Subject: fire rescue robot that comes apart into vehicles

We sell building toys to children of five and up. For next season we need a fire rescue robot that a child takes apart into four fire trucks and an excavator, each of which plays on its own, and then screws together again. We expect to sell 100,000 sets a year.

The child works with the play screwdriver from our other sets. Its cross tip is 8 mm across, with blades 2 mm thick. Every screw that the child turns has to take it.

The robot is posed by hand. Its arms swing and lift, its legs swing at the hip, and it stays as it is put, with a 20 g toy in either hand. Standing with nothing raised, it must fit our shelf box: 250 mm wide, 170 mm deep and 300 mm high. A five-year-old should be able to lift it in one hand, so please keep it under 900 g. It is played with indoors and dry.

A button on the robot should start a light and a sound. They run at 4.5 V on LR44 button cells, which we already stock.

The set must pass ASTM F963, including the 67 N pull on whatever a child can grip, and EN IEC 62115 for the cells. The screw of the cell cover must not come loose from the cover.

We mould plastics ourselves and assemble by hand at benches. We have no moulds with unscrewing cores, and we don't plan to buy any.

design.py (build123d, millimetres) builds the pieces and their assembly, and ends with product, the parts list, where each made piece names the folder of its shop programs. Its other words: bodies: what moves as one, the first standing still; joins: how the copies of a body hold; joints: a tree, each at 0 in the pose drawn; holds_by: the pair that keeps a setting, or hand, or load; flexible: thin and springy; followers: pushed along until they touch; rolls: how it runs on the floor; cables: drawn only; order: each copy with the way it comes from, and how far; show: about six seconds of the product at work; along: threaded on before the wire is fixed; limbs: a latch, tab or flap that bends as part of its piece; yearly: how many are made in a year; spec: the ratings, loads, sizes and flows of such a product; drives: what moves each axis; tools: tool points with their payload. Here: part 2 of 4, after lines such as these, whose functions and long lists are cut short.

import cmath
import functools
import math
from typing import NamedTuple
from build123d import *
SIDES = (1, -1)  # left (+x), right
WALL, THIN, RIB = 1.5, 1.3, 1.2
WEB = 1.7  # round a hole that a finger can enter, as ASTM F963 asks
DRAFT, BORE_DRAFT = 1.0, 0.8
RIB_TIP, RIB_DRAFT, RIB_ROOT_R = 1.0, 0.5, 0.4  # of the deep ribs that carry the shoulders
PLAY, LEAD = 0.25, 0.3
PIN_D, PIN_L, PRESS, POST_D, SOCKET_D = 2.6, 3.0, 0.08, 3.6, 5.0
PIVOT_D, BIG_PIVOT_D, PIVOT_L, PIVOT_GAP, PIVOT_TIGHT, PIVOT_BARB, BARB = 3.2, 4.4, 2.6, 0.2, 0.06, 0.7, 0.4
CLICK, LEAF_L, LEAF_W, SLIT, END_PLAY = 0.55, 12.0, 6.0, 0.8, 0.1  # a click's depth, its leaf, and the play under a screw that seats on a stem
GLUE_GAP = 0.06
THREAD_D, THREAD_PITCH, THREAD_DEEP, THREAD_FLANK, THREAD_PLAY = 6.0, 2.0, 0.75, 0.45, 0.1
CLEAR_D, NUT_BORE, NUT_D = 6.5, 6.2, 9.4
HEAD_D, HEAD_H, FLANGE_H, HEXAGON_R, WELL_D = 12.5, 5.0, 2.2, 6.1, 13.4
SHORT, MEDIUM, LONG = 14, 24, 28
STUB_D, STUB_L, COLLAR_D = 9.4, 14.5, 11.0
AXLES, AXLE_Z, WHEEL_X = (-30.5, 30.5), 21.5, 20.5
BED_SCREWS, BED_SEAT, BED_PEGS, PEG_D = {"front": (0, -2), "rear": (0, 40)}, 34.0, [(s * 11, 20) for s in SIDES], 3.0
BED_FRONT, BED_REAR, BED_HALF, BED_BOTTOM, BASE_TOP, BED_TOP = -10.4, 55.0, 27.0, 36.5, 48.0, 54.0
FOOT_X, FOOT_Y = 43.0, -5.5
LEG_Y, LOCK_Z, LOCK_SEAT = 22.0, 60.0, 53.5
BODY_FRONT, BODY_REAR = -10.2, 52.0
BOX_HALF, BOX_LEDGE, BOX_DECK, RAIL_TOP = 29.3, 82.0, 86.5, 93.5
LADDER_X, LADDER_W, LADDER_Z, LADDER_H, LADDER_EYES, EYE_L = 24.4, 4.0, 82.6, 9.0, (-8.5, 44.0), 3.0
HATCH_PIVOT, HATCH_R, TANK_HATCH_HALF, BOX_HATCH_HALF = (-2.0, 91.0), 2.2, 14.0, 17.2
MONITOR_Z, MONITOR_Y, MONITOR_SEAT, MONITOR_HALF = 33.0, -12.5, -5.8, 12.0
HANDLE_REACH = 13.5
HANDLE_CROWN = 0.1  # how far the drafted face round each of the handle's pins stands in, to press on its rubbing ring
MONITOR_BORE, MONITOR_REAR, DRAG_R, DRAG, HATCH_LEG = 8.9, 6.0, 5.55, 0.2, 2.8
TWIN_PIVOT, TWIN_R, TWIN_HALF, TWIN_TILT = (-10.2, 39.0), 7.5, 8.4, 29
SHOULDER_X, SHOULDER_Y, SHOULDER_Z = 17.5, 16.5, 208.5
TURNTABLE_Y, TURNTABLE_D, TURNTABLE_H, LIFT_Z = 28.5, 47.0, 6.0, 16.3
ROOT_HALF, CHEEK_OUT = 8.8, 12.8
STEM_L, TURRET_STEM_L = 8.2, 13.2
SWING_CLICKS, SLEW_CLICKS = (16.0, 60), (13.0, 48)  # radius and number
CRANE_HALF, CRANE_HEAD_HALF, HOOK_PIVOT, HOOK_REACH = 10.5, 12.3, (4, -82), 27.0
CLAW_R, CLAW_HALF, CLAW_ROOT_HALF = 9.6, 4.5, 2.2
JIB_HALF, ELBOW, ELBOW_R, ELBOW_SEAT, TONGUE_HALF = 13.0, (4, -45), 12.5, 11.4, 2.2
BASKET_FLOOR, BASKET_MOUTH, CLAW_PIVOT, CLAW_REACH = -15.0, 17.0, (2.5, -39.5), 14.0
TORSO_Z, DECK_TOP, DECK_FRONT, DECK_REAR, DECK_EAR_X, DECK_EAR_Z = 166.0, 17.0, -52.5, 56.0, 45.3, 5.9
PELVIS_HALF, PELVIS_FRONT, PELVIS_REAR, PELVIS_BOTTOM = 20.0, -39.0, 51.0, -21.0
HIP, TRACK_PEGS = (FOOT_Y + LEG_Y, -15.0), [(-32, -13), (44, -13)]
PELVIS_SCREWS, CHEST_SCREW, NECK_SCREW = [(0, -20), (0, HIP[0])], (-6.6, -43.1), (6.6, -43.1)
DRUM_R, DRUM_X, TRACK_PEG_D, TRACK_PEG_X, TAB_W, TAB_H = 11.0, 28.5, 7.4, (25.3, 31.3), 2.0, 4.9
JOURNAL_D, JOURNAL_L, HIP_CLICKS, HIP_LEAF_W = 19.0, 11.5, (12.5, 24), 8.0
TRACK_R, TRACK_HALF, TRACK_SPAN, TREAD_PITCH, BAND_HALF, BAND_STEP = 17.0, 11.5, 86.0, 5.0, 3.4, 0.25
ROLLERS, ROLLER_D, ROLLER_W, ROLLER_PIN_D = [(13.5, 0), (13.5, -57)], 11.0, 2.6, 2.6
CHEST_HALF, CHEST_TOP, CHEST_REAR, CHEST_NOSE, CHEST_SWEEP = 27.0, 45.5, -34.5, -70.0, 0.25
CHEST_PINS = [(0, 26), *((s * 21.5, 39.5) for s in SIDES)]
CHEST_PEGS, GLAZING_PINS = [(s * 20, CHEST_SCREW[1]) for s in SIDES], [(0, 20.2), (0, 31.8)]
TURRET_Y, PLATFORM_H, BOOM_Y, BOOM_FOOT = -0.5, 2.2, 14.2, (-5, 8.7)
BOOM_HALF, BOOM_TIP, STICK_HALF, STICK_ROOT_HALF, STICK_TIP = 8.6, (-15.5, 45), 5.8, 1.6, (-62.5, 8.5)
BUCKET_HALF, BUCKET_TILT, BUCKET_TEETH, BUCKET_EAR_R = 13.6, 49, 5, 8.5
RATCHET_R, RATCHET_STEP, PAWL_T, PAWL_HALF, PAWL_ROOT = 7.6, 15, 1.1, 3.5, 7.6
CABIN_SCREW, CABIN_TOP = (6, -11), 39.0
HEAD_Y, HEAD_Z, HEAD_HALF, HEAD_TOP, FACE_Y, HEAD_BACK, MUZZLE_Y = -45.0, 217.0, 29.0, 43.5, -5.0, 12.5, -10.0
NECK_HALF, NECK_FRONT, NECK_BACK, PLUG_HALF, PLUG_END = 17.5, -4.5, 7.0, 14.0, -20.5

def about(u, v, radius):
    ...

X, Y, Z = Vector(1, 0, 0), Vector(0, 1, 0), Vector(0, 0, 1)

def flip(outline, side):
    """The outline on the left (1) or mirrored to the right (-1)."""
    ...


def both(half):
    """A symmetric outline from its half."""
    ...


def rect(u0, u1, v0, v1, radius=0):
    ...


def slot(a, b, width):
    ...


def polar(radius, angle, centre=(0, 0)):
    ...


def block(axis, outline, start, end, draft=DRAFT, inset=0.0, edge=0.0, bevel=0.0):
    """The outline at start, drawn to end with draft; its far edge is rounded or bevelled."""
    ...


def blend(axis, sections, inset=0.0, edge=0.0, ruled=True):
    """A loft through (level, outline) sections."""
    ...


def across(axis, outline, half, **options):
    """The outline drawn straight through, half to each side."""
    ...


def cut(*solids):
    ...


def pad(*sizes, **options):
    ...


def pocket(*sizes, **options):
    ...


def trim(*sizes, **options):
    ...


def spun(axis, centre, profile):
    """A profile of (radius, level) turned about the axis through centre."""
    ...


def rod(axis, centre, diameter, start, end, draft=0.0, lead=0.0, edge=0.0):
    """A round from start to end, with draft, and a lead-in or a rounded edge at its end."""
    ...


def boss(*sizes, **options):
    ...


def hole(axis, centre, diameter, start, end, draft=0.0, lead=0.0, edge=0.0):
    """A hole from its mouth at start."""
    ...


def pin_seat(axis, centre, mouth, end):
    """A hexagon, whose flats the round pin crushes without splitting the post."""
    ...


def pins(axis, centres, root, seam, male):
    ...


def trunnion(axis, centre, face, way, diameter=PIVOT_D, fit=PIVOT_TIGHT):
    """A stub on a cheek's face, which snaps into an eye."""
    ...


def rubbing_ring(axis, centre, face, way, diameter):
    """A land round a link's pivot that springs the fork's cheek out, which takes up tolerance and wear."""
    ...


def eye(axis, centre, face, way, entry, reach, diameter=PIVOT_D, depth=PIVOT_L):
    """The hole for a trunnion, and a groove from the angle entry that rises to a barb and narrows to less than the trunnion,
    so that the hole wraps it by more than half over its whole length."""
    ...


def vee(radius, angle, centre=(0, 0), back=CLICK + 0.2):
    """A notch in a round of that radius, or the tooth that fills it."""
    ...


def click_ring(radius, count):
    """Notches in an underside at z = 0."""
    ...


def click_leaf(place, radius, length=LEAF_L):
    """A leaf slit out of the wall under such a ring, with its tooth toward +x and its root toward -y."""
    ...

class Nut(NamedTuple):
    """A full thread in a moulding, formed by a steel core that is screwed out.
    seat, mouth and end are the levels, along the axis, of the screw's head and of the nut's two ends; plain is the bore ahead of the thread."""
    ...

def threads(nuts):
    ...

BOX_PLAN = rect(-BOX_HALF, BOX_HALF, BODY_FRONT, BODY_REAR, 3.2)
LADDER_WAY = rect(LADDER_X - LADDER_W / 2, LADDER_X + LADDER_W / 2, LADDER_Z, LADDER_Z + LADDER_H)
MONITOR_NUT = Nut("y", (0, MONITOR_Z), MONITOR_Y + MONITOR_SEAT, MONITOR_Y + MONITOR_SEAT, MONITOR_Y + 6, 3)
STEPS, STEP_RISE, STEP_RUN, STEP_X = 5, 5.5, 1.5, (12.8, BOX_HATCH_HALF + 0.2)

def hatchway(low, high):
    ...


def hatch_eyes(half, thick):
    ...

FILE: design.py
def box_body(inset=0.0):
    """The fire engine's body and its raised middle, less the stairs at the rear."""
    low = BASE_TOP - bool(inset)
    body = block("z", BOX_PLAN, low, BOX_LEDGE - inset, inset=inset, edge=0.4 if inset else 1.2)
    middle = block("z", rect(-19.5, 19.5, BODY_FRONT + 0.65, BODY_REAR - 0.65), BOX_LEDGE - 3, BOX_DECK - inset, inset=inset)
    foot = BOX_DECK - STEPS * STEP_RISE
    if inset:
        stairs = [(BODY_REAR + 1, foot - 9), (BODY_REAR - 2.6, foot - 3), (BODY_REAR - 2.6 - STEPS * STEP_RUN, BOX_DECK - 3),
            (BODY_REAR - 3 - STEPS * STEP_RUN, 100), (60, 100)]
    else:
        stairs = [(60, foot), *(p for k in range(STEPS)
            for p in ((BODY_REAR - (k + 1) * STEP_RUN + 0.1, foot + k * STEP_RISE), (BODY_REAR - (k + 1) * STEP_RUN - 0.1, foot + (k + 1) * STEP_RISE))),
            (60, BOX_DECK)]
    wells = [across("x", stairs, 30) & block("z", flip(rect(*STEP_X, 30, 70), side), 100, BASE_TOP, inset=-0.2 - inset * 0.9, draft=0.7) for side in SIDES]
    return (body + middle) - wells


def make_box_body():
    rail = BOX_HATCH_HALF + PIVOT_GAP
    skin = lambda depth: block("z", BOX_PLAN, BASE_TOP, BOX_LEDGE, inset=depth)
    with BuildPart() as box:
        add(box_body())
        pad("z", both([(10.5, BODY_REAR - 3), (10.5, BODY_REAR + 0.8), (0, LOCK_SEAT + 0.5, 60)]), BASE_TOP, BOX_DECK - 0.2, edge=0.6)
        for side in SIDES:
            pad("z", flip(rect(rail - 0.1, rail + 3.4, BODY_FRONT + 1, BODY_REAR - 1, 1), side), BOX_LEDGE - 1, RAIL_TOP + 0.8, draft=0.7, edge=0.7)
            pad("z", flip(rect(10, 12.2, BODY_REAR - 2, BODY_REAR + 1.5, 0.8), side), BASE_TOP, BOX_DECK - 0.4, draft=0.8)
            pad("z", flip(rect(STEP_X[0] + 0.3, STEP_X[1] - 0.3, BODY_REAR - 1, BODY_REAR + 0.5), side), BASE_TOP, BASE_TOP + 7.5)
            pad("z", flip(rect(23.8, 27.4, BODY_REAR - 1.5, BODY_REAR + 0.9, 0.9), side), BASE_TOP, 62, edge=0.8)
            pad("z", flip(rect(3, TRACK_HALF, LEG_Y + TRACK_R + 0.5, LEG_Y + TRACK_R + 2.1), side), BOX_DECK - 0.2, BOX_DECK + 3.5)
            for y in LADDER_EYES:
                add(block("y", flip(rect(rail + 2, BOX_HALF - 0.9, BOX_LEDGE - 3, RAIL_TOP + 0.2, 1.8), side), y - 1, y + EYE_L + 1, draft=0)
                    & block("z", rect(-BOX_HALF + 0.7, BOX_HALF - 0.7, y, y + EYE_L), BOX_LEDGE - 1.5, 100, draft=1.5))
                pocket("y", flip(LADDER_WAY, side), y - 0.1, y + EYE_L + 0.1, draft=0, inset=-0.1)
        for locker in (rect(-5, 20.5, 52, 72, 1), rect(24, 47, 52, 76, 1)):
            cut(across("x", locker, 40) - skin(0.5))
        slats = [rect(-3.6, 19, z - 1.9, z + 1.9, 0.6) for z in (56, 62, 68)]
        tools = [[about(36, 67, 3.2), (45, 69), (45, 71.5), (33, 73.5, 2)], *(slot((28, z), (43, z), 2) for z in (56, 60))]
        add([across("x", outline, 40) & skin(0.05) for outline in slats + tools])
        boss("y", (0, LOCK_Z), 15, BODY_REAR - 1, LOCK_SEAT)
        cut(box_body(WALL), hatchway(BOX_DECK - 3, BOX_DECK + 0.1))
        pocket("z", rect(-5.6, 5.6, BODY_REAR - 4, LOCK_SEAT - WALL + 0.25), BASE_TOP, 78, draft=0.8)
        pocket("z", rect(-3.2, 3.2, 46, 47.6), BOX_DECK, BOX_DECK - 3, draft=0)
        hole("y", (0, LOCK_Z), CLEAR_D, LOCK_SEAT, LOCK_SEAT - 3, lead=LEAD)
        hatch_eyes(BOX_HATCH_HALF, 3.3)
        for side in SIDES:  # ribs that locate it on the cradle
            add(block("z", flip(rect(TRACK_HALF + 2.3, BOX_HALF - 1, LEG_Y - 0.8, LEG_Y + 0.8), side), BOX_DECK - 1, BASE_TOP + 12, draft=0.6) - block("y",
                flip(rect(19, 40, BOX_LEDGE - 1, 100), side), 0, 40, draft=0))
    return box.part


def make_ladder():
    """Along y, from its middle plane; the barb and the stop hold it in the rear eye."""
    half, rear = LADDER_W / 2, LADDER_EYES[1]
    with BuildPart() as ladder:
        for side in SIDES:
            pad("x", rect(-11.5, BODY_REAR - 0.5, 0, LADDER_H, 0.6), 0, side * half, draft=1)
        for k in range(5):  # the last window runs on inside the eye, so that the rail gives under the barb
            cut(across("x", rect(-3.5 + 9.4 * k, rear + EYE_L if k == 4 else 3.6 + 9.4 * k, 2, LADDER_H - 2, 0.6), 3))
        for side in SIDES:
            for ends in ((-12, -9), (rear + EYE_L + 1.5, BODY_REAR)):
                pocket("x", rect(*ends, 2, LADDER_H - 2), side * half, side * 0.9, draft=0)
        add(across("x", [(rear - 3, LADDER_H - 0.2), (rear - 0.6, LADDER_H + 0.1 + BARB), (rear - 0.1, LADDER_H + 0.1 + BARB), (rear - 0.1, LADDER_H - 0.2)],
            1))
        add(across("x", rect(rear + EYE_L + 0.1, rear + EYE_L + 1.5, LADDER_H - 0.2, LADDER_H + 1.2), 1))
    return ladder.part


def hatch_slit(half, side):
    x = side * (half - HATCH_LEG - 0.5)
    return slot((x, -5), (x, LEAF_L - 0.5), 1)


def hatch(outline, half):
    """A hatch standing upright on its hinge: a rimmed tray that opens toward -y."""
    for side in SIDES:
        pad("y", outline, 0, side * HATCH_R, draft=2)
        trunnion("x", (0, 0), side * half, side)
        rubbing_ring("x", (0, 0), side * half, side, 2 * HATCH_R - 0.2)
    trim("x", [about(0, 0, HATCH_R + 0.1), (4, 70), (-4, 70)], -30, 30, draft=0)
    cut(block("y", outline, -HATCH_R, HATCH_R - WALL, draft=2, inset=WALL) - across("y", rect(-30, 30, -9, 2), 9))
    pocket("y", rect(-half + HATCH_LEG + 2, half - HATCH_LEG - 2, 7, 8.4), HATCH_R, HATCH_R - 0.4, draft=0)
    pad("y", rect(-half + HATCH_LEG + 0.5, half - HATCH_LEG - 0.5, 6.9, 8.5), HATCH_R - 1, -HATCH_R + 1, draft=2)
    for side in SIDES:  # the rails are stiff, so each trunnion stands on a sprung leg
        pad("y", flip(rect(half - HATCH_LEG - 0.2, half - 1, 1.5, LEAF_L + 2), side), HATCH_R - 1, -HATCH_R, draft=1)
        for way in SIDES:
            pocket("y", hatch_slit(half, side), HATCH_R - WALL, way * 3, draft=-1)


def make_tank_hatch(nuts=(MONITOR_NUT,)):
    with BuildPart() as part:
        hatch(rect(-TANK_HATCH_HALF, TANK_HATCH_HALF, -HATCH_R, 51.5, 1), TANK_HATCH_HALF)
        shoulder = MONITOR_NUT.seat + WEB + PIVOT_GAP
        boss("y", (0, MONITOR_Z), NUT_D + 0.8, HATCH_R - 1, shoulder, draft=BORE_DRAFT)
        collar = MONITOR_Y + MONITOR_REAR - 1  # the monitor's fingers rub on it
        add(spun("y", (0, MONITOR_Z), [(0, HATCH_R - 1), (DRAG_R + 0.1, HATCH_R - 1), (DRAG_R, collar), (DRAG_R - 0.6, collar - 1.5), (0, collar - 1.5)]))
        boss("y", (0, MONITOR_Z), MONITOR_BORE - PLAY, shoulder, MONITOR_NUT.seat, lead=0.2)  # the screw seats on its end
        hole("y", (0, MONITOR_Z), CLEAR_D + 0.5, HATCH_R, MONITOR_NUT.end, draft=BORE_DRAFT)
        pocket("y", rect(-4, 4, 42.5, 44.5, 0.4), HATCH_R, -1, draft=0)
        threads(nuts)
    return part.part


def make_box_hatch():
    top, (y, z) = 37.5, TWIN_PIVOT
    with BuildPart() as part:
        hatch([(-BOX_HATCH_HALF, -HATCH_R), (BOX_HATCH_HALF, -HATCH_R), about(0, top, BOX_HATCH_HALF)], BOX_HATCH_HALF)
        add(across("y", [about(0, top + BOX_HATCH_HALF - 0.4, 2.4), (-3.4, top + BOX_HATCH_HALF - 1.4), (3.4, top + BOX_HATCH_HALF - 1.4)], 1.2))
        pocket("y", rect(-4, 4, 48.6, 50.6, 0.4), HATCH_R, -1, draft=0)
        for side in SIDES:
            cheek = TWIN_HALF + PIVOT_GAP
            add(across("x", [about(y, z, 4.6), (HATCH_R - 1, z - 6), (HATCH_R - 1, z + 6)], 20)
                & block("y", flip(rect(cheek - 0.15, cheek + 3.6, 20, 60), side), HATCH_R - 1, -20, draft=0.7))
            pocket("y", flip(rect(cheek - PIVOT_L - 0.2, cheek - 0.1, z - 2, z + 2), side), HATCH_R, -1, draft=0)
            trunnion("x", TWIN_PIVOT, side * cheek, -side)
            for low in (16, 27):
                pad("y", flip(rect(BOX_HATCH_HALF - 3.6, BOX_HATCH_HALF - 1, low, low + 3), side), HATCH_R - 1, -HATCH_R + 0.4, draft=2)
    return part.part


def make_monitor():
    """The tanker's water cannon: y along its screw, from the nozzle's axis."""
    plate, head = rect(-10.5, 10.5, -10.5, 7.5, 1.2), rect(-7.8, 7.8, -8.2, 6.6, 2.5)
    with BuildPart() as monitor:
        pad("y", plate, 0, -2.5, draft=3, edge=0.6)
        pad("y", plate, 0, MONITOR_REAR)
        pad("y", head, -2, MONITOR_SEAT, draft=6, edge=0.8)
        nozzle = [(0, -9.4), (5.2, -9.4), (5.2, -12, 0.6), (3.5, -12.3), (3.5, -16.5), (5.7, -16.8, 0.8), (5.7, -22, 0.8), (4.1, -22.4), (3.1, -31.5, 0.6),
            (0, -31.5)]
        add(spun("z", (0, 0), nozzle))
        for side in SIDES:
            for way in SIDES:
                pad("y", flip(rect(9.5, MONITOR_HALF, -7.5, 4.2, 0.9), side), 0, way * 2.4, draft=2)
        pocket("y", plate, MONITOR_REAR, -0.8, inset=WALL)
        pocket("y", head, -0.7, MONITOR_SEAT + WEB, inset=WALL)
        hole("y", (0, 0), MONITOR_BORE, MONITOR_SEAT + WEB, MONITOR_SEAT, lead=LEAD)
        hole("z", (0, 0), 4, -31.5, -11, draft=BORE_DRAFT)
        for side in SIDES:
            pad("y", flip(rect(MONITOR_HALF - PIVOT_L - RIB, 9.6, -1.6, 3.6), side), -1, 2.6)
            finger = DRAG_R - DRAG - 0.08  # two fingers are sprung on the post's collar at 1.7 N each and hold 6 N mm
            pad("y", flip(rect(finger, finger + RIB, -1.5, 1.5), side), MONITOR_SEAT + WEB - 0.1, MONITOR_REAR, draft=0.5)
            rubbing_ring("x", (0, 1), side * MONITOR_HALF, side, 4.6)
            eye("x", (0, 1), side * MONITOR_HALF, -side, 180, 3)
    return monitor.part


def make_monitor_handle():
    """From its pivot on the monitor's flanks."""
    inner = MONITOR_HALF + PIVOT_GAP
    with BuildPart() as handle:
        boss("x", (0, HANDLE_REACH), 6.4, -inner - 1, inner + 1)
        for side in SIDES:
            for centre, radius, face, thick in (((0, HANDLE_REACH), 5.6, inner, 3.6), ((0, 0), 3, inner - HANDLE_CROWN, 3.6)):
                add(spun("x", centre, [(0, side * face), (radius, side * (face + 0.15)), (radius, side * (inner + thick - 0.3), 0.8),
                    (0, side * (inner + thick))]))
            boss("x", (0, HANDLE_REACH), 6.4, side * (inner + 2), side * (inner + 4.4), edge=0.8)
            pad("x", rect(-2.1, 2.1, 0, HANDLE_REACH), side * (inner + 0.3), side * (inner + 2.8), draft=0)
            trunnion("x", (0, 0), side * inner, -side, fit=-0.1)  # runs free: the sprung arms hold the handle
        pocket("y", slot((-inner - 1.5, HANDLE_REACH), (inner + 1.5, HANDLE_REACH), 2.6), 6, -1.2, draft=2)
    return handle.part


TWIN_STAGES = [  # outline seen from the side, half width, edge radius
    ([about(0, 0, TWIN_R), (-6, -8), (6, -8)], TWIN_HALF, 0.6),
    (rect(-6.8, 6, -14, -6.6, 1.5), 10, 0.8),
    (rect(-7.2, 6.3, -23, -11.5, 3), 12, 2.4),
    ([(-6.4, -18), (5.6, -18), (4.4, -42, 2.5), (-4.4, -42, 2.5)], 11, 2.2),
]
TWIN_ROOMS = [([about(0, 0, TWIN_R), (-6, -14, 2.5), (5.6, -14, 2.5)], TWIN_HALF - PIVOT_L - 1.1), (rect(-6.5, 5.8, -20, -6.6, 2.5), 8.4),
    (rect(-7, 6.2, -23, -11.5, 3), 10), ([(-6.3, -17, 2.5), (5.5, -17, 2.5), (4.4, -42, 2.5), (-4.4, -42, 2.5)], 9)]
SIGHT_NOTCH = [(-11, -14), (-8.6, -14), (-8.2, -18), (-11, -18)]
TWIN_PINS = [(0, -16), (0, -34)]


def twin_cannon_half(side):
    """The barrels point to -z; the sight is toward -y."""
    taper = lambda inset: across("y", both([(12.6, 10), (12.6, -21), (11.2, -23), (9.8, -50)]), 20, inset=inset)
    with BuildPart() as half:
        for outline, wide, edge in TWIN_STAGES:
            pad("x", outline, 0, side * wide, edge=edge)
        add(taper(0), mode=Mode.INTERSECT)
        pad("x", TWIN_STAGES[-1][0], 0, side * 4.8, inset=-0.7, bevel=0.6)
        pad("x", [(-5, -6), (-9.8, -10, 0.6), (-9.8, -15.5, 0.6), (-6, -19)], 0, side * 5.4, draft=8)
        pocket("x", SIGHT_NOTCH, 0, side * 2.2, draft=10)
        pad("x", rect(-2.2, 2.2, -47, -40, 1), side * 4.4, side * 9.7, draft=2, edge=0.8)
        for outline, deep in TWIN_ROOMS:
            cut(block("x", outline, 0, side * deep, inset=WALL, edge=0.6) & taper(WALL))
        for centre, root in zip(TWIN_PINS, (10.2, 9.1)):
            pins("x", [centre], side * root, 0, male=side > 0)
        rubbing_ring("x", (0, 0), side * TWIN_HALF, side, 8.6)
        eye("x", (0, 0), side * TWIN_HALF, -side, TWIN_TILT, TWIN_R - 1)
    return half.part


def make_twin_cannon_left():
    return twin_cannon_half(1)


def make_twin_cannon_right():
    return twin_cannon_half(-1)


# Arms. Booms hang from their root at the origin, in halves about y = 0.
CHEEK = both([(14.5, TURNTABLE_H - 1), (8.3, LIFT_Z + 6, 4), (4, LIFT_Z + 8.4, 1), (3.4, LIFT_Z + 6.8)])
ROOT_BAY = [(-25, -19), (4, -11.4, 9), (10.6, -2, 9), (9.6, 25), (-25, 25)]  # where the cheeks sweep
CRANE = flip([(-5.5, -73), (17, -73), (17, -21.2, 3), (23.6, -13.5, 2), (23.3, 11.6, 2), (13.5, 19.2, 2), (8, 13.5, 1), (7.5, 7.5, 3), about(1.5, 0, 7)], -1)
CRANE_HEAD = flip(rect(-17, 26, -93, -67.5, 7), -1)
CRANE_PINS = [(-17.5, 6), (-10, -32), (-18.5, -83)]
HOOK_SLOT = [(-8, -43), (30, -43), (30, -100), (-8, -100)]
JIB = [about(*ELBOW, ELBOW_R), (17.5, -10.7, 3), (26.3, -1, 2), (24.5, 17.8, 2), (18.4, 20.2, 2), (10.5, 12.5, 1), (8, 8, 3), about(0, 0, 8.5)]
JIB_PINS = [(16.8, 7), (5, -22)]
TRUSS = [[(-3, -19.5), (12.4, -12.6), (12.4, -21)], [(-5, -22.4), (9, -23.4), (-5, -30.5)], [(12.6, -24.4), (12.8, -33), (6, -30.6), (0, -30.4)]]
TRUSS_FIELD = [(-6.8, -19, 0.6), (14.6, -10, 0.6), (14.6, ELBOW[1] + 2), (-6.8, ELBOW[1] + 2)]
JIB_STEPS = [(30, -38.5), *(p for k in range(3) for p in ((16.2, -38.5 + 8 * k), (13.6, -32.5 + 8 * k))), (16.2, -14.5), (14.6, -10), (23.6, 0), (22.2, 15),
    (30, 15)]
JIB_RIM = 2.0
TONGUE_SLOT = rect(-20, 30, -70, ELBOW[1] + 3.5)
BASKET = [(BASKET_MOUTH, rect(-18, 18, -46.3, -12.9, 5)), (BASKET_FLOOR, rect(-16.2, 16.2, -44.2, -13.8, 5))]
STEM_NUT, LIFT_NUT = Nut("z", (0, 0), -STEM_L, -STEM_L, TURNTABLE_H, 4), Nut("y", (0, LIFT_Z), CHEEK_OUT, 0.3 - ROOT_HALF, CHEEK_OUT - LONG, 0)
HOOK_NUT, ELBOW_NUT = Nut("y", HOOK_PIVOT, -CRANE_HEAD_HALF, CLAW_ROOT_HALF, 8, 0), Nut("y", ELBOW, -ELBOW_SEAT, TONGUE_HALF, 8, 0)
CLAW_WINDOW = rect(CLAW_HALF - PIVOT_L - 0.2, CLAW_HALF + 0.5, CLAW_PIVOT[1] - 2, CLAW_PIVOT[1] + 2)  # under each trunnion
CLAW_NOTCH = [(BASKET_MOUTH + 1, -9.4), (BASKET_MOUTH + 1, 9.4), (BASKET_FLOOR + 7, 8.6, 3), (BASKET_FLOOR + 7, -8.6, 3)]


def make_turntable(nuts=(STEM_NUT, LIFT_NUT)):
    """On the shoulder's bed; y along the boom's pivot."""
    with BuildPart() as table:
        add(spun("z", (0, 0), [(0, 0), (TURNTABLE_D / 2, 0), (TURNTABLE_D / 2 - 0.15, TURNTABLE_H - 0.2, 3.6), (CHEEK_OUT, TURNTABLE_H), (0, TURNTABLE_H)]))
        for side in SIDES:
            wall = block("z", flip(rect(ROOT_HALF - 0.12, CHEEK_OUT + 0.15, -20, 20), side), TURNTABLE_H - 1, 30, draft=0.6).rotate(Axis.Z, 90)
            add(across("y", CHEEK, 20) & wall)
        hole("z", (0, 0), TURNTABLE_D - 2 * WALL, 0, TURNTABLE_H - WALL - 0.1, draft=2, edge=2)
        boss("z", (0, 0), HEAD_D, 0, TURNTABLE_H - 1, draft=-BORE_DRAFT)
        boss("z", (0, 0), STUB_D, 0, -STEM_L, draft=BORE_DRAFT, lead=LEAD)  # the screw seats on its end
        radius = SWING_CLICKS[0]
        add(spun("z", (0, 0), [(radius - 0.7, 0), (radius + 0.7, 0), (radius + 0.8, TURNTABLE_H - 1), (radius - 0.8, TURNTABLE_H - 1)]))
        click_ring(*SWING_CLICKS)
        boss("y", (0, LIFT_Z), NUT_D, -CHEEK_OUT + 1, LIFT_NUT.end, draft=BORE_DRAFT)
        hole("y", (0, LIFT_Z), HEAD_D + 0.2, CHEEK_OUT + 1, CHEEK_OUT)
        hole("y", (0, LIFT_Z), CLEAR_D, CHEEK_OUT + 1, 0)
        threads(nuts)
    return table.part

def half_shell(outline, half, side, edge=1.0, **options):
    """The outside and the room of one half of a boom."""
    return block("y", outline, 0, side * half, edge=edge, **options), block("y", outline, 0, side * (half - WALL), inset=WALL)


def root_bay(hand, side, inset=0.0):
    return block("y", flip(ROOT_BAY, hand), side * (ROOT_HALF - PLAY - inset), side * 20, draft=-2, inset=-inset)


def bush(centre, start, end):
    """A tube along y from the wall at start to end, for a screw."""
    boss("y", centre, NUT_D, end, start, draft=-BORE_DRAFT)
    hole("y", centre, CLEAR_D, end, start + math.copysign(4, start), draft=-BORE_DRAFT)


def root_bush(side):
    """The boom's pivot: free on its screw, which draws the turntable's cheek onto the raised ring."""
    boss("y", (0, 0), NUT_D, side * (ROOT_HALF - 1), side * ROOT_HALF)
    boss("y", (0, 0), NUT_D - 0.2, 0, side * (ROOT_HALF - 1), draft=-BORE_DRAFT)
    hole("y", (0, 0), THREAD_D + PLAY, 0, side * ROOT_HALF, draft=-0.6)


def nut_in_well(nut, face, well):
    """The post for a nut that ends at the bottom of a well in the face."""
    way = math.copysign(1, face)
    boss("y", nut.centre, well + 2 * THIN, face - way * 0.6, nut.end - way * WALL, draft=BORE_DRAFT)
    boss("y", nut.centre, NUT_D, nut.end, nut.mouth, draft=BORE_DRAFT)
    hole("y", nut.centre, well, face, nut.end, draft=2, lead=0.5)


def crane_half(side, nuts=()):
    with BuildPart() as half:
        boom, boom_room = half_shell(CRANE, CRANE_HALF, side)
        head, head_room = half_shell(CRANE_HEAD, CRANE_HEAD_HALF, side, edge=2)
        add([boom - root_bay(-1, side), head])
        pocket("y", flip([(-1.2, -67), (11.6, -67), (11.6, -15), (-1.2, -19.5)], -1), side * CRANE_HALF, side * (CRANE_HALF - 0.5), draft=20)
        cut(boom_room - root_bay(-1, side, WALL), head_room)
        pocket("y", HOOK_SLOT, 0, side * (CLAW_HALF + 0.4), draft=2)
        root_bush(side)
        for centre, face in zip(CRANE_PINS, (CRANE_HALF, CRANE_HALF - 0.2, CRANE_HEAD_HALF)):
            pins("y", [centre], side * (face - 1.2), 0, male=side < 0)
        if side < 0:
            bush(HOOK_PIVOT, side * (CRANE_HEAD_HALF - 1), side * CLAW_ROOT_HALF)
        else:
            nut_in_well(HOOK_NUT, CRANE_HEAD_HALF, 11.5)
        threads(nuts)
    return half.part


def make_crane_front():
    return crane_half(-1)


def make_crane_rear(nuts=(HOOK_NUT,)):
    return crane_half(1, nuts)


def jib_half(side, nuts=()):
    with BuildPart() as half:
        boom, room = half_shell(JIB, JIB_HALF, side, edge=0.8)
        add(boom - root_bay(1, side))
        cut(room - root_bay(1, side, WALL) - block("y", JIB_STEPS, 0, side * JIB_HALF, draft=-DRAFT, inset=-THIN))
        pocket("y", JIB_STEPS, 0, side * (JIB_HALF - JIB_RIM))
        cut(block("y", TRUSS_FIELD, side * JIB_HALF, side * (JIB_HALF - 0.25), draft=0) - rod("y", ELBOW, 2 * ELBOW_R - 0.8, -20, 20))
        for panel in TRUSS:
            pocket("y", [(*p, 0.4) for p in panel], side * JIB_HALF, side * (JIB_HALF - 0.5), draft=0, inset=-0.3)
        pocket("y", TONGUE_SLOT, 0, side * (TONGUE_HALF + 0.4), draft=0)
        hole("y", ELBOW, 2 * ELBOW_R - 3.2, side * JIB_HALF, side * (JIB_HALF - 0.5), draft=20)
        root_bush(side)
        pins("y", JIB_PINS, side * (JIB_HALF - 1.5), 0, male=side < 0)
        if side < 0:
            boss("y", ELBOW, WELL_D + 2 * THIN, side * (JIB_HALF - 1), side * (ELBOW_SEAT - WALL), draft=BORE_DRAFT)
            bush(ELBOW, side * (ELBOW_SEAT - 1), side * TONGUE_HALF)
            hole("y", ELBOW, WELL_D, side * JIB_HALF, side * ELBOW_SEAT, draft=2)
        else:
            nut_in_well(ELBOW_NUT, JIB_HALF - 0.4, 13)
        threads(nuts)
    return half.part


def make_jib_front():
    return jib_half(-1)


def make_jib_rear(nuts=(ELBOW_NUT,)):
    return jib_half(1, nuts)


def basket_room(inset=0.0):
    (mouth, rim), (floor, base) = BASKET
    return blend("x", [(mouth, rim), (floor + WALL + inset, base)], inset=WALL + inset, edge=1.2)


def make_basket():
    """From the elbow; its mouth is toward +x."""
    (mouth, rim), (floor, _) = BASKET
    x, z = CLAW_PIVOT
    lug = CLAW_HALF + PIVOT_GAP
    with BuildPart() as basket:
        add(blend("x", BASKET, edge=3))
        pad("x", rim, mouth, mouth - 6, draft=2, inset=-0.6, edge=0.4)
        for level in (-21.5, -29.5, -37.5):
            add(across("y", [(floor + 6, level - 1.1, 1), (mouth - 5, level - 2.4), (mouth - 5, level + 2.4), (floor + 6, level + 1.1, 1)], 20)
                & blend("x", BASKET, inset=-0.55))
        tongue = [about(0, 0, 7), (-7.3, -14.5), (mouth, -14), (mouth, -11.6), (7.6, -11.6, 2)]
        add(across("y", tongue, 5) & across("z", [(-8, -TONGUE_HALF + 0.12), (7, -TONGUE_HALF - 0.03), (mouth, -TONGUE_HALF - 0.17),
            (mouth, TONGUE_HALF + 0.17), (7, TONGUE_HALF + 0.03), (-8, TONGUE_HALF - 0.12)], 20, inset=0.03))
        cut(basket_room())
        cut(block("z", CLAW_NOTCH, -50, -42, draft=0))
        for side in SIDES:
            pocket("x", flip([(11.5, -19), (11.5, -39), (3, -29)], side), floor, floor + 0.5, draft=0)
            add(across("y", [about(x, z, 3.2), (floor + 1, z - 3.6), (floor + 1, z + 6)], 20)
                & block("x", flip(rect(lug - 0.22, lug + 2.4, -60, 0), side), floor + 1, mouth, draft=0.7))
            pocket("x", flip(CLAW_WINDOW, side), floor, x, draft=0.7)
            trunnion("y", CLAW_PIVOT, side * lug, -side)
        pocket("x", both([(8, -17.5), (0, -26)]), floor, floor + 0.5, draft=0)
        hole("y", (0, 0), CLEAR_D, -5, 5)
    return basket.part


def claw(reach, root_r, root_half):
    """A ribbed ring, slit at its tip, on a flat neck; folded, it points to +z."""
    web, grip = 1.0, 3.8
    half_ring = [(grip, 0), (grip + 0.1, CLAW_HALF), (grip + 1.5, CLAW_HALF), (grip + 1.7, web), (CLAW_R - 1.9, web), (CLAW_R - 1.7, CLAW_HALF),
        (CLAW_R - 0.15, CLAW_HALF, 0.6), (CLAW_R, 0)]
    add(spun("y", (0, reach), half_ring + [(r, -y, *rest) for r, y, *rest in half_ring[-2:0:-1]]))
    for side in SIDES:
        neck = block("y", [about(0, 0, root_r), (4.6, reach - 7), (-4.6, reach - 7)], 0, side * root_half, draft=2)
        add(neck - rod("y", (0, reach), 2 * CLAW_R - 2, -9, 9))
        pad("y", rect(-2.4, 2.4, reach + grip + 0.4, reach + CLAW_R - 0.8), 0, side * (CLAW_HALF - 0.1))
        pocket("y", rect(-0.8, 0.8, reach, reach + CLAW_R + 1), 0, side * 5, draft=-1)


def make_crane_claw():
    with BuildPart() as part:
        claw(HOOK_REACH, 6.5, CLAW_ROOT_HALF)
        hole("y", (0, 0), CLEAR_D, -5, 5)
    return part.part


def make_basket_claw():
    with BuildPart() as part:
        claw(CLAW_REACH, 3.3, CLAW_ROOT_HALF - 0.2)
        for side in SIDES:
            boss("y", (0, 0), 6.6, 0, side * CLAW_HALF, draft=DRAFT)
            rubbing_ring("y", (0, 0), side * CLAW_HALF, side, 6)
            eye("y", (0, 0), side * CLAW_HALF, -side, 180, 3.3, depth=CLAW_HALF - 0.7)
    return part.part


# Torso and legs
DECK_PLAN = both([(35.5, DECK_FRONT, 4.2), (35.5, -25), (32, DECK_REAR, 4.2)])
EARS_Y = (-20.6, DECK_REAR - 2.4)
DECK_EARS, EAR_NOTCH = rect(-DECK_EAR_X, DECK_EAR_X, *EARS_Y, 4), rect(25, 60, *EARS_Y)
SHOULDER_MOUNTS = [(s * (SHOULDER_X + AXLE_Z), SHOULDER_Y + y) for s in (-1, 1) for y in AXLES]
STUB_END = SHOULDER_Z - WHEEL_X - STUB_L - TORSO_Z
PELVIS_PLAN = rect(-PELVIS_HALF, PELVIS_HALF, PELVIS_FRONT, PELVIS_REAR, 2.5)
PELVIS_SECTION = both([(10.5, PELVIS_BOTTOM), (11.5, PELVIS_BOTTOM + 0.6), (30, PELVIS_BOTTOM + 0.6), (30, 5)])
ARCH = [about(0, -16, 7.6), (-8, PELVIS_BOTTOM - 5), (8, PELVIS_BOTTOM - 5)]
TRACK = slot((0, 0), (0, -TRACK_SPAN), 2 * TRACK_R)
TRACK_PINS = [(s * 10.5, z) for s in SIDES for z in (-16, -68)]
# As the excavator, a track lies level and centred under the deck: a second socket takes the hip's journal and screw,
# a third the front peg, and the rear peg stands in the hip's bore
MOUNT = (-(TRACK_R + HIP[1] + 0.3), -TRACK_SPAN / 3)
PEG_SOCKET = (MOUNT[0] + HIP[1] - TRACK_PEGS[0][1], MOUNT[1] + TRACK_PEGS[0][0] - HIP[0])
DRUM = [about(*HIP, DRUM_R), (HIP[0] - DRUM_R - 0.2, 0), (HIP[0] + DRUM_R + 0.2, 0)]
WAIST_FINS = [(side, y) for side in SIDES for y in (PELVIS_FRONT + 5, PELVIS_REAR - 5)]
MOUNT_X, ARM_RIB_PITCH, ARM_RIB_STEP = SHOULDER_MOUNTS[-1][0], 5.0, DECK_EAR_Z + 0.3
ARM_RIB = both([(PELVIS_HALF + 1, 0), (MOUNT_X - HEAD_D / 2, ARM_RIB_STEP), (DECK_EAR_X, ARM_RIB_STEP), (DECK_EAR_X, DECK_TOP)])
SLEW_LEAF = Pos(0, TURRET_Y, DECK_TOP) * Rot(0, 0, 180)
ROLLER_SLOTS = [rect(10, 20, z - ROLLER_D / 2 - 0.3, z + ROLLER_D / 2 + 0.3) for _, z in ROLLERS]
LOCK_HOLE = LOCK_Z + (NUT_BORE - THREAD_D) / 2 - TORSO_Z - HIP[1]  # the screw bears on its lower side and holds the track down
CHEST_BACK_PLAN = rect(-CHEST_HALF + 0.3, CHEST_HALF - 0.3, DECK_FRONT, CHEST_REAR, 2)
NECK_SOCKET, CHEST_NUT_TOP = rect(-PLUG_HALF - 0.2, PLUG_HALF + 0.2, HEAD_Y + NECK_FRONT - 0.14, HEAD_Y + NECK_BACK + 0.14), DECK_TOP + 10
PELVIS_NUTS = [Nut("z", centre, -WALL, 0, DECK_TOP - WALL, 3) for centre in PELVIS_SCREWS]
HIP_SEAT = DRUM_X + JOURNAL_L + WEB + END_PLAY
HIP_NUTS = [Nut("x", HIP, side * HIP_SEAT, side * HIP_SEAT, side * (DRUM_X - WALL - 0.6), 4) for side in (-1, 1)]
CHEST_NUT = Nut("z", CHEST_SCREW, DECK_TOP - WALL, DECK_TOP, CHEST_NUT_TOP)
CHEST_FACE = both([(CHEST_HALF + 0.3, 10, 0.6), (CHEST_HALF + 0.3, CHEST_TOP + 0.5, 1.5)])
PANE = [(2.3, 17.6, 2), (21.6, 17.6, 1.5), (23, 26), (23, 34.3, 1.5), (2.3, 34.3, 1.5)]


def deck_rib(a, b):
    """A rib from a to b, from the deck's underside up to its top plate."""
    ceiling, run = DECK_TOP - WALL, Vector(*b) - Vector(*a)
    root = RIB_TIP / 2 + ceiling * math.tan(math.radians(RIB_DRAFT))
    section = both([(RIB_TIP / 2, 0), (root, ceiling, RIB_ROOT_R), (root + 0.6, ceiling), (root + 0.6, ceiling + 0.2)])
    return block("x", section, 0, run.length, draft=0).moved(Plane((*a, 0), x_dir=run, z_dir=Z).location)


def make_deck(nuts=PELVIS_NUTS):
    ceiling, floor = DECK_TOP - WALL, DECK_TOP - TURRET_STEM_L + END_PLAY
    with BuildPart() as deck:
        pad("z", DECK_PLAN, 0, DECK_TOP, edge=3.5)
        pad("z", DECK_EARS, DECK_EAR_Z, DECK_TOP - 0.6, edge=2)
        pad("z", rect(-31.2, 31.2, DECK_REAR - 5, DECK_REAR + 0.9, 2.5), 0, 4.6, edge=0.8)
        for side in SIDES:
            pad("z", slot((side * 29.9, DECK_FRONT + 1.3), (side * 29.9, DECK_FRONT + 2), 4.6), 0, DECK_TOP - 2, edge=1.6)
        pocket("z", DECK_PLAN, 0, ceiling, inset=WALL, edge=1.7)
        pocket("z", DECK_EARS, DECK_EAR_Z, ceiling - 0.6, inset=WALL)
        for side in SIDES:
            pocket("z", flip(EAR_NOTCH, side), 0, DECK_EAR_Z, inset=-0.15)
        # The arms hang over the front sockets: two ribs tie each to the front screw's post, and a rung between them bears on the pelvis's rim
        (_, post), (_, rear), half = PELVIS_SCREWS[0], WAIST_FINS[-1], ARM_RIB_PITCH / 2
        for x, y in SHOULDER_MOUNTS[::2]:
            for beside in (-half, half):
                add(deck_rib((0, post + beside), (x, y + beside)) & across("y", ARM_RIB, 60))
            rim = math.copysign(PELVIS_HALF - WALL / 2, x)
            rung = post + (y - post) * rim / x
            add(deck_rib((rim, rung - half), (rim, rung + half)))
        add(deck_rib((-MOUNT_X, rear), (MOUNT_X, rear)) & block("z", DECK_EARS, ARM_RIB_STEP, DECK_TOP))  # ties the rear sockets to the fins
        for centre in SHOULDER_MOUNTS:
            boss("z", centre, 11.9, DECK_EAR_Z, ceiling - 0.5, draft=-BORE_DRAFT)
            boss("z", centre, 11, ceiling - 1, ceiling + 0.1)
            hole("z", centre, STUB_D + PLAY, DECK_TOP, STUB_END, draft=BORE_DRAFT, lead=0.9)
            hole("z", centre, CLEAR_D, DECK_EAR_Z, STUB_END)
        pad("z", rect(-PELVIS_HALF - 1, PELVIS_HALF + 1, DECK_REAR - WALL, DECK_REAR + 0.9), 0, -1, draft=3)
        # The ribs of each screw's post and a fin at each corner stand on the pelvis's rim, and the fins' pilots lie inside it
        for centre in PELVIS_SCREWS:
            boss("z", centre, NUT_D, 0, ceiling + 0.2, draft=-BORE_DRAFT)
        add(deck_rib((-PELVIS_HALF - 0.5, HIP[0]), (PELVIS_HALF + 0.5, HIP[0])))
        for side, y in WAIST_FINS:
            add(deck_rib((side * (PELVIS_HALF - 5), y), (side * (PELVIS_HALF + 1), y)))
            pad("z", flip(rect(PELVIS_HALF - 5, PELVIS_HALF - WALL - 0.1, y - 0.5, y + 0.5), side), 0, -2, draft=2)
        boss("z", (0, TURRET_Y), HEAD_D, ceiling + 0.2, floor, draft=BORE_DRAFT)
        hole("z", (0, TURRET_Y), STUB_D + PLAY, DECK_TOP, floor, draft=BORE_DRAFT, lead=LEAD)
        click_leaf(SLEW_LEAF, SLEW_CLICKS[0])
        for centre in (CHEST_SCREW, NECK_SCREW):
            hole("z", centre, CLEAR_D, DECK_TOP, ceiling, lead=LEAD)
        for centre in CHEST_PEGS:
            hole("z", centre, PEG_D + PLAY, DECK_TOP, ceiling, lead=LEAD)
        threads(nuts)
    return deck.part


def pelvis_tunnel(inset=0.0):
    return block("y", ARCH, PELVIS_FRONT + 9 - inset, PELVIS_REAR + 1, draft=0, inset=-inset) & block("z", rect(-20, 20, PELVIS_FRONT + 9 - inset, 70),
        PELVIS_BOTTOM - 5, 0, draft=3)


def hip_drum(side):
    """A ribbed trough that carries the leg's journal, the post for its screw, and a click leaf ahead and behind."""
    y, z = HIP
    face, tip, radius = side * DRUM_X, side * TRACK_PEG_X[1], HIP_CLICKS[0]
    pad("x", DRUM, side * (PELVIS_HALF - 2), face, draft=0)
    for near, far in ((-DRUM_R + THIN, -5), (-3.8, 3.8), (5, DRUM_R - THIN)):
        cut(block("z", flip(rect(PELVIS_HALF, DRUM_X - WALL, y + near, y + far), side), 0, z - DRUM_R, draft=0.6)
            & across("x", slot(HIP, (y, 5), 2 * (DRUM_R - THIN) + 0.1), 40))
    end = face + side * (JOURNAL_L - 0.2)
    boss("x", HIP, JOURNAL_D - 0.1, face, end, draft=0.6, lead=LEAD)
    hole("x", HIP, JOURNAL_D - 2 * WALL - 0.1, end, face, draft=0.6)
    pad("x", rect(y - THIN / 2, y + THIN / 2, z - JOURNAL_D / 2 + 1, z + JOURNAL_D / 2 - 1), face, end - side * 0.5, draft=0.6)
    boss("x", HIP, STUB_D, face, side * HIP_SEAT, draft=BORE_DRAFT, lead=LEAD)
    for way in SIDES:
        leaf = block("z", flip(rect(PELVIS_HALF - 1, abs(tip), y + way * radius, y + way * (radius + WALL)), side), 0, z - HIP_LEAF_W / 2, draft=0.5)
        add(leaf - block("x", rect(-60, 60, z + HIP_LEAF_W / 2, 1), face, tip, draft=0))
        pad("x", vee(radius, 90 - 90 * way, HIP), face, tip - side * 0.2, draft=0)


def track_peg(centre, side):
    (y, z), (neck, end) = centre, TRACK_PEG_X
    pad("z", flip(rect(PELVIS_HALF - 1, PELVIS_HALF + 0.15, y - TRACK_PEG_D / 2, y + TRACK_PEG_D / 2), side), z, 0, draft=0.5)
    boss("x", centre, 6, side * (PELVIS_HALF - 1.4), side * neck)
    boss("x", centre, TRACK_PEG_D, side * neck, side * end, lead=LEAD)
    pad("z", flip(rect(neck - 0.8, end - 1.6, y - TAB_W / 2, y + TAB_W / 2), side), z + 2, z + TAB_H)
    hole("x", centre, 3.4, side * end, side * (PELVIS_HALF + 0.5), draft=BORE_DRAFT)


def make_pelvis(nuts=HIP_NUTS):
    with BuildPart() as pelvis:
        add(block("z", PELVIS_PLAN, 0, PELVIS_BOTTOM - 1, draft=1.5) & across("y", PELVIS_SECTION, 60))
        for side in SIDES:
            for end, way in ((PELVIS_FRONT, 1), (PELVIS_REAR, -1)):
                cut(block("y", flip([(22, -10.5), (14.6, -12.2), (10.8, PELVIS_BOTTOM - 1), (22, PELVIS_BOTTOM - 1)], side), end, end + way * 1.4,
                    draft=0) - block("z", PELVIS_PLAN, 0, PELVIS_BOTTOM - 2, draft=1.5, inset=0.5))
            hip_drum(side)
            for centre in TRACK_PEGS:
                track_peg(centre, side)
        room = block("z", PELVIS_PLAN, 0, PELVIS_BOTTOM + WALL + 0.6, draft=1.5, inset=WALL)
        cut(room - pelvis_tunnel(WALL), pelvis_tunnel())
        groove = WELL_D + 0.5  # in the front wall, the way to the neck's screw
        add(rod("z", NECK_SCREW, groove + 2 * THIN, PELVIS_BOTTOM + 1, 0, draft=BORE_DRAFT)
            & block("z", PELVIS_PLAN, 0, PELVIS_BOTTOM - 1, draft=1.5, inset=WALL / 2))
        hole("z", NECK_SCREW, groove, PELVIS_BOTTOM - 1, 1, draft=BORE_DRAFT)
        for centre in PELVIS_SCREWS:
            boss("z", centre, WELL_D + 2 * THIN, 0, -15, draft=-BORE_DRAFT)
            hole("z", centre, WELL_D + 0.5, -16, -WALL, draft=BORE_DRAFT)
            hole("z", centre, CLEAR_D, 0, -WALL, lead=LEAD)
        cut(pelvis_tunnel())
        for way in SIDES:  # bulkheads tie one hip's drum to the other
            y = HIP[0] + way * (DRUM_R - 0.6)
            add(block("z", rect(1.2 - PELVIS_HALF, PELVIS_HALF - 1.2, y - RIB / 2, y + RIB / 2), 0, PELVIS_BOTTOM + 1.5, draft=-0.5) - pelvis_tunnel(WALL / 2))
            add(block("z", rect(-9, 9, y - RIB / 2, y + RIB / 2), PELVIS_BOTTOM + 1.5, 0, draft=-0.5) & pelvis_tunnel(WALL / 2))
        threads(nuts)
    return pelvis.part


def track_sockets(side):
    """The inner half's bores: for the hip, with a fluted collar for its clicks, and for the excavator."""
    face, root, collar = side * TRACK_HALF, side * (TRACK_HALF - 2 * THIN + 0.1), side * (FOOT_X - DRUM_X)
    web, (radius, count) = collar - side * JOURNAL_L, HIP_CLICKS
    boss("x", (0, 0), 2 * radius + 1.2, root + side, face, draft=2)
    boss("x", (0, 0), 2 * radius, face, collar, draft=0.6)
    cut(*(block("x", vee(radius, 360 * k / count), face, collar, draft=-0.6) for k in range(count)))
    boss("x", (0, 0), JOURNAL_D + 2 * THIN, web - side * WEB, root, draft=-BORE_DRAFT)
    for angle, reach in ((45, 15.6), (90, 15.6), (135, 15.6), (180, 15.6), (210, 18), (330, 18)):
        pad("x", slot(polar(JOURNAL_D / 2, angle), polar(reach, angle), 1.1), web - side, root, draft=-0.6)
    hole("x", (0, 0), JOURNAL_D, collar, web, draft=0.6, lead=LEAD)
    hole("x", (0, 0), STUB_D + PLAY, web, web - side * WEB)
    boss("x", MOUNT, JOURNAL_D + 2 * THIN - 0.3, 0, root, draft=-BORE_DRAFT)
    boss("x", MOUNT, JOURNAL_D + 2 * THIN, root + side * 0.2, face, draft=BORE_DRAFT)
    hole("x", MOUNT, JOURNAL_D, face, 0, draft=0.6, lead=LEAD)
    y, z = MOUNT
    deep = face - side * (TRACK_PEG_X[1] - DRUM_X + 0.2)
    for way in SIDES:  # the click leaves' tips enter these
        pocket("x", rect(y - HIP_LEAF_W / 2 - 0.2, y + HIP_LEAF_W / 2 + 0.2, z + way * (radius - CLICK - 0.3), z + way * (radius + WALL + 0.2)), face, deep, draft=0)
    y, z = PEG_SOCKET
    pad("x", slot(PEG_SOCKET, (y - 1.4, z), TRACK_PEG_D + 2 * THIN), root + side * 0.2, face - side * 0.05)
    pad("x", slot(PEG_SOCKET, (y - 1.4, z), TRACK_PEG_D + 2 * THIN), root + side * 0.2, deep - side * THIN)
    hole("x", PEG_SOCKET, TRACK_PEG_D + 0.1, face, deep, lead=LEAD)
    pocket("x", rect(y - TAB_H - 0.2, y, z - TAB_W / 2 - 0.1, z + TAB_W / 2 + 0.1), face, deep + side, draft=0)


def track_wells(side):
    """The outer half's tubes, which lead a screw to its seat."""
    face, root = side * TRACK_HALF, side * (TRACK_HALF - 2 * THIN + 0.1)
    for centre, floor in (((0, 0), 0), (MOUNT, side * WEB)):
        boss("x", centre, WELL_D + 2, 0, root, draft=-BORE_DRAFT)
        hole("x", centre, WELL_D, face, floor, draft=BORE_DRAFT, lead=0.5)
    hole("x", MOUNT, STUB_D + PLAY, 0, side * WEB)


def track_shell(side, inner):
    """The half toward side, from the hip."""
    face, panel, root = side * TRACK_HALF, side * (TRACK_HALF - THIN), side * (TRACK_HALF - 2 * THIN + 0.1)
    count, tread = round(TRACK_SPAN / TREAD_PITCH), TRACK_R - BAND_STEP
    places = [(s * tread, -TRACK_SPAN * k / count, 90 - 90 * s) for s in SIDES for k in range(count + 1)]
    places += [(*polar(tread, angle, (0, -TRACK_SPAN * (angle > 180))), angle) for angle in range(18, 360, 18) if angle != 180]
    with BuildPart() as shell:
        pad("x", TRACK, 0, face, inset=BAND_STEP, edge=3)
        groove = across("y", flip([(BAND_HALF, -0.55), (BAND_HALF, 0.55), (12, 0.75), (12, -0.75)], side), 5) & across("z",
            flip([(3, -0.45), (8.6, -0.6, 3), (11.6, -3), (12, 2), (3, 2)], side), 2)
        with Locations([Pos(0, y, z) * Rot(angle, 0, 0) for y, z, angle in places]):
            cut(groove)
        pad("x", TRACK, 0, side * BAND_HALF, draft=0.5)
        pocket("x", TRACK, face, panel, draft=15, inset=4.4)
        for k, centre in enumerate([(0, 0), MOUNT, (0, -TRACK_SPAN * 2 / 3), (0, -TRACK_SPAN)]):  # road wheels
            boss("x", centre, 19, side * (TRACK_HALF - 2), face - side * 0.1, draft=5)
            if k > 1:
                hole("x", centre, 15, face, side * (TRACK_HALF - 1.2), draft=15)
                boss("x", centre, 5, panel, face - side * 0.3, edge=0.6)
        pocket("x", TRACK, 0, side * (TRACK_HALF - 2 * THIN), inset=WALL + 0.3, edge=0.8)
        for outline in ROLLER_SLOTS:
            pocket("x", outline, 0, side * (ROLLER_W / 2 + 0.3), draft=0)
        for centre in ROLLERS:
            boss("x", centre, SOCKET_D + 0.4, side * (ROLLER_W / 2 + 0.3), root, draft=-BORE_DRAFT)
        (track_sockets if inner else track_wells)(side)
        for centre in ROLLERS:
            hole("x", centre, ROLLER_PIN_D + 0.35, 0, side * 7.5, draft=BORE_DRAFT)
        pins("x", TRACK_PINS, root, 0, male=not inner)
        hole("y", (0, LOCK_HOLE), NUT_BORE, TRACK_R + 1, 11)
    return shell.part


def make_left_track_inner():
    return track_shell(-1, True)


def make_left_track_outer():
    return track_shell(1, False)


def make_right_track_inner():
    return track_shell(1, True)


def make_right_track_outer():
    return track_shell(-1, False)


def make_roller():
    with BuildPart() as roller:
        for side in SIDES:
            boss("z", (0, 0), ROLLER_D, 0, side * ROLLER_W / 2, edge=0.7)
            boss("z", (0, 0), ROLLER_PIN_D, 0, side * 4.3, lead=LEAD)
    return roller.part


def make_chest_back(nuts=(CHEST_NUT,)):
    ceiling, y = CHEST_TOP - WALL, CHEST_SCREW[1]
    with BuildPart() as back:
        pad("z", CHEST_BACK_PLAN, DECK_TOP, CHEST_TOP, draft=0.7, edge=1)
        pocket("z", CHEST_BACK_PLAN, DECK_TOP, ceiling, draft=0.7, inset=THIN)
        for side in SIDES:  # guides round the neck's corners, which keep the head from rocking on its screw
            pad("z", flip(rect(PLUG_HALF - 2.5, PLUG_HALF + 1.6, DECK_FRONT + 1, CHEST_REAR - 1), side), ceiling + 0.2, ceiling - 7, draft=0.6)
        for centre in CHEST_PEGS:
            boss("z", centre, POST_D, DECK_TOP, ceiling + 0.2, draft=-0.6)
            boss("z", centre, PEG_D, DECK_TOP, DECK_TOP - 2.5, lead=0.5)
        pad("z", rect(-CHEST_PEGS[0][0], CHEST_PEGS[0][0], y - 0.85, y + 0.85), ceiling + 0.2, DECK_TOP, draft=0.6)
        for centre in (CHEST_SCREW, NECK_SCREW):
            boss("z", centre, NUT_D, DECK_TOP, CHEST_NUT_TOP, draft=-BORE_DRAFT)
        pocket("z", NECK_SOCKET, CHEST_TOP, CHEST_NUT_TOP, draft=0.6)
        hole("z", NECK_SCREW, CLEAR_D, DECK_TOP, CHEST_NUT_TOP + 1, draft=-BORE_DRAFT)  # the neck's screw passes through
        threads(nuts)
        for centre in CHEST_PINS:
            boss("y", centre, SOCKET_D, DECK_FRONT + 1, DECK_FRONT - PIN_L + 1, draft=BORE_DRAFT)
            pin_seat("y", centre, DECK_FRONT - PIN_L + 1, DECK_FRONT + 3)
    return back.part


def prow(nose, back=DECK_FRONT + 4):
    """The chest's plan: swept back from its nose."""
    return both([(0, nose, 8), (35, nose + 35 * CHEST_SWEEP), (35, back)])


def chest_front(inset=0.0):
    """All that lies behind the chest's face: window wall, brow and sloping roof."""
    levels = [(0, CHEST_NOSE), (34.9, CHEST_NOSE), (35, CHEST_NOSE - 1), (36.6, CHEST_NOSE - 1), (47, CHEST_NOSE + 8.5)]
    return blend("z", [(z - inset * 0.8 * (z > 36), prow(nose)) for z, nose in (levels if not inset else [levels[0], (36.6, CHEST_NOSE), levels[-1]])], inset)


def behind(depth):
    return block("z", prow(CHEST_NOSE + depth), 0, 50, draft=0)


def make_chest():
    with BuildPart() as chest:
        add(block("y", CHEST_FACE, DECK_FRONT, CHEST_NOSE - 2) & chest_front())
        for side in SIDES:
            add(block("y", flip([(22.6, 10.3), (22.8, 17.5, 14), (CHEST_HALF, 25), (CHEST_HALF, 10.3)], side), CHEST_NOSE + 8, CHEST_NOSE + 2, draft=0.7)
                & behind(-1.1))
        pad("y", rect(-24, 24, 4.6, 11), DECK_FRONT, CHEST_NOSE + 9.5)
        add(block("y", rect(-24.6, 24.6, 3.6, 5.4), DECK_FRONT, CHEST_NOSE, draft=0.7) & behind(2.2))
        pad("y", rect(-19.2, 19.2, 1.4, 4), DECK_FRONT, CHEST_NOSE + 9.5)
        for x in (-16, 0, 16):
            pad("y", rect(x - 0.7, x + 0.7, 5, 11), CHEST_NOSE + 10, CHEST_NOSE + 8, draft=0)
        cut(block("y", CHEST_FACE, DECK_FRONT, CHEST_NOSE, inset=WALL) & chest_front(WALL))
        pocket("y", rect(-22.2, 22.2, 5.6, 13), DECK_FRONT, CHEST_NOSE + 9.5 + WALL)
        for side in SIDES:
            pocket("y", flip(PANE, side), CHEST_NOSE - 2, CHEST_NOSE + 8.5, draft=0)
        for centre in CHEST_PINS:
            seam = DECK_FRONT - PIN_L + 1
            add(rod("y", centre, POST_D, seam, CHEST_NOSE, draft=-BORE_DRAFT) & chest_front(1))
            boss("y", centre, PIN_D + PRESS, seam, seam + PIN_L, lead=LEAD)
        for centre in GLAZING_PINS:
            boss("y", centre, PIN_D - GLUE_GAP, CHEST_NOSE + 1, CHEST_NOSE + WALL + PIN_L + 0.4, lead=LEAD)
    return chest.part


def make_glazing():
    skin = WALL + 0.1
    with BuildPart() as glazing:
        add(across("y", rect(-23.8, 23.8, 16.4, 34.6, 1), 80) & behind(skin) - behind(skin + RIB))
        for side in SIDES:
            add(across("y", flip(PANE, side), 80, inset=0.2) & behind(0.8) - behind(skin + 0.3))
        for centre in GLAZING_PINS:
            boss("y", centre, SOCKET_D, CHEST_NOSE + skin + 1, CHEST_NOSE + WALL + PIN_L)
            hole("y", centre, PIN_D, CHEST_NOSE, CHEST_NOSE + 9)
        hole("y", CHEST_PINS[0], POST_D + 0.7, CHEST_NOSE, CHEST_NOSE + 9)
    return glazing.part


# Excavator
PLATFORM = rect(-22, 22, -26, 30.5, 5)
BOOM_WELL = rect(BOOM_FOOT[0] - 6, BOOM_FOOT[0] + 6, BOOM_Y - BOOM_HALF - 0.1, BOOM_Y + BOOM_HALF + 0.1)
CABIN_PLAN = rect(-19.5, 20.5, -24.5, 1.9, 5)
CABIN_SIDE = [(-22, PLATFORM_H - 5), (-20.5, 10), (-9.5, CABIN_TOP - 2.5, 7), (25, CABIN_TOP + 0.5), (25, PLATFORM_H - 5)]
BOOM = [about(0, 0, 7.5), (2.8, 38, 3), about(*BOOM_TIP, 8), (-13, 30.5, 3)]
BOOM_PINS = [(-2.6, 14), (-4.8, 25)]
BOOM_FORK = [(10, 33), (10, 60), (-30, 60), (-30, 31), (-10, 33)]
BOOM_SLOT = rect(-14, -10.5, 27, 28.2)
STICK = [about(0, 0, 8), (10.5, 1, 2), (14, 4.6, 4), (20.6, 5, 1.2), (19.6, 9, 3), (13.5, 11.6, 6), (5, 9.4), (-31.5, 16.6), (-46.5, 21.4, 1.5),
    about(*STICK_TIP, 7), (-51, 5.2, 2), (-42.5, 8.2, 2), (-37.5, 4.8, 2), (-9, -2.4, 3)]
STICK_RAM = [(-31.5, 15.8), (-5, 10.9)]
STICK_PINS = [(-18, 6.4), (-46, 14)]
TURRET_NUT = Nut("z", (0, 0), -TURRET_STEM_L, -TURRET_STEM_L, PLATFORM_H - RIB, 4)
CABIN_NUT = Nut("z", CABIN_SCREW, CABIN_TOP - 6, CABIN_TOP - 7.8, CABIN_TOP - 17)
STICK_NUT = Nut("y", BOOM_TIP, BOOM_HALF - 0.5, -STICK_ROOT_HALF, -6.1, 0)
PAWL_SLIT = [(PAWL_HALF, 0), (PAWL_HALF + 0.1, PAWL_ROOT), (PAWL_HALF + 1.5, PAWL_ROOT), (PAWL_HALF + 1.6, 0)]
BUCKET_BAND = rect(-53.5, -9.3, -BUCKET_HALF, BUCKET_HALF, 1.5)

def make_turret(nuts=(TURRET_NUT, CABIN_NUT)):
    cheek_view = [(20.5, 1), (20.3, 13, 1), (-14.5, 13.6, 10), (-15.5, 1)]
    with BuildPart() as turret:
        pad("z", PLATFORM, 0, PLATFORM_H, draft=3, edge=0.8)
        boss("z", (0, 0), STUB_D, 0, -TURRET_STEM_L, draft=BORE_DRAFT, lead=LEAD)  # the screw seats on its end
        click_ring(*SLEW_CLICKS)
        for side in SIDES:
            face = BOOM_Y + side * (BOOM_HALF + PIVOT_GAP)
            low, high = sorted((face - side * 0.09, face + side * 2.7))
            add(across("y", cheek_view, 40) & block("z", rect(-30, 30, low, high), 1, 20, draft=0.7))
            trunnion("y", BOOM_FOOT, face, -side, BIG_PIVOT_D)
        pocket("z", BOOM_WELL, 0, PLATFORM_H, draft=0)
        lug = BOOM_Y + BOOM_HALF + 2.4
        pad("z", rect(-3, 4.6, lug, lug + 4.6, 0.6), 1, 7.4)
        pocket("z", rect(-1.4, 3, lug + 1.2, lug + 3.2), 7.4, 1.5)
        boss("z", CABIN_SCREW, NUT_D, CABIN_NUT.mouth, 1, draft=-BORE_DRAFT)
        hole("z", CABIN_SCREW, CLEAR_D + 0.7, 0, CABIN_NUT.end, draft=BORE_DRAFT)
        for px in (-14, 15):  # locate the cab
            pad("z", rect(px - 0.8, px + 0.8, -22.7, 0.1), 1, PLATFORM_H + 2.5)
        threads(nuts)
    return turret.part
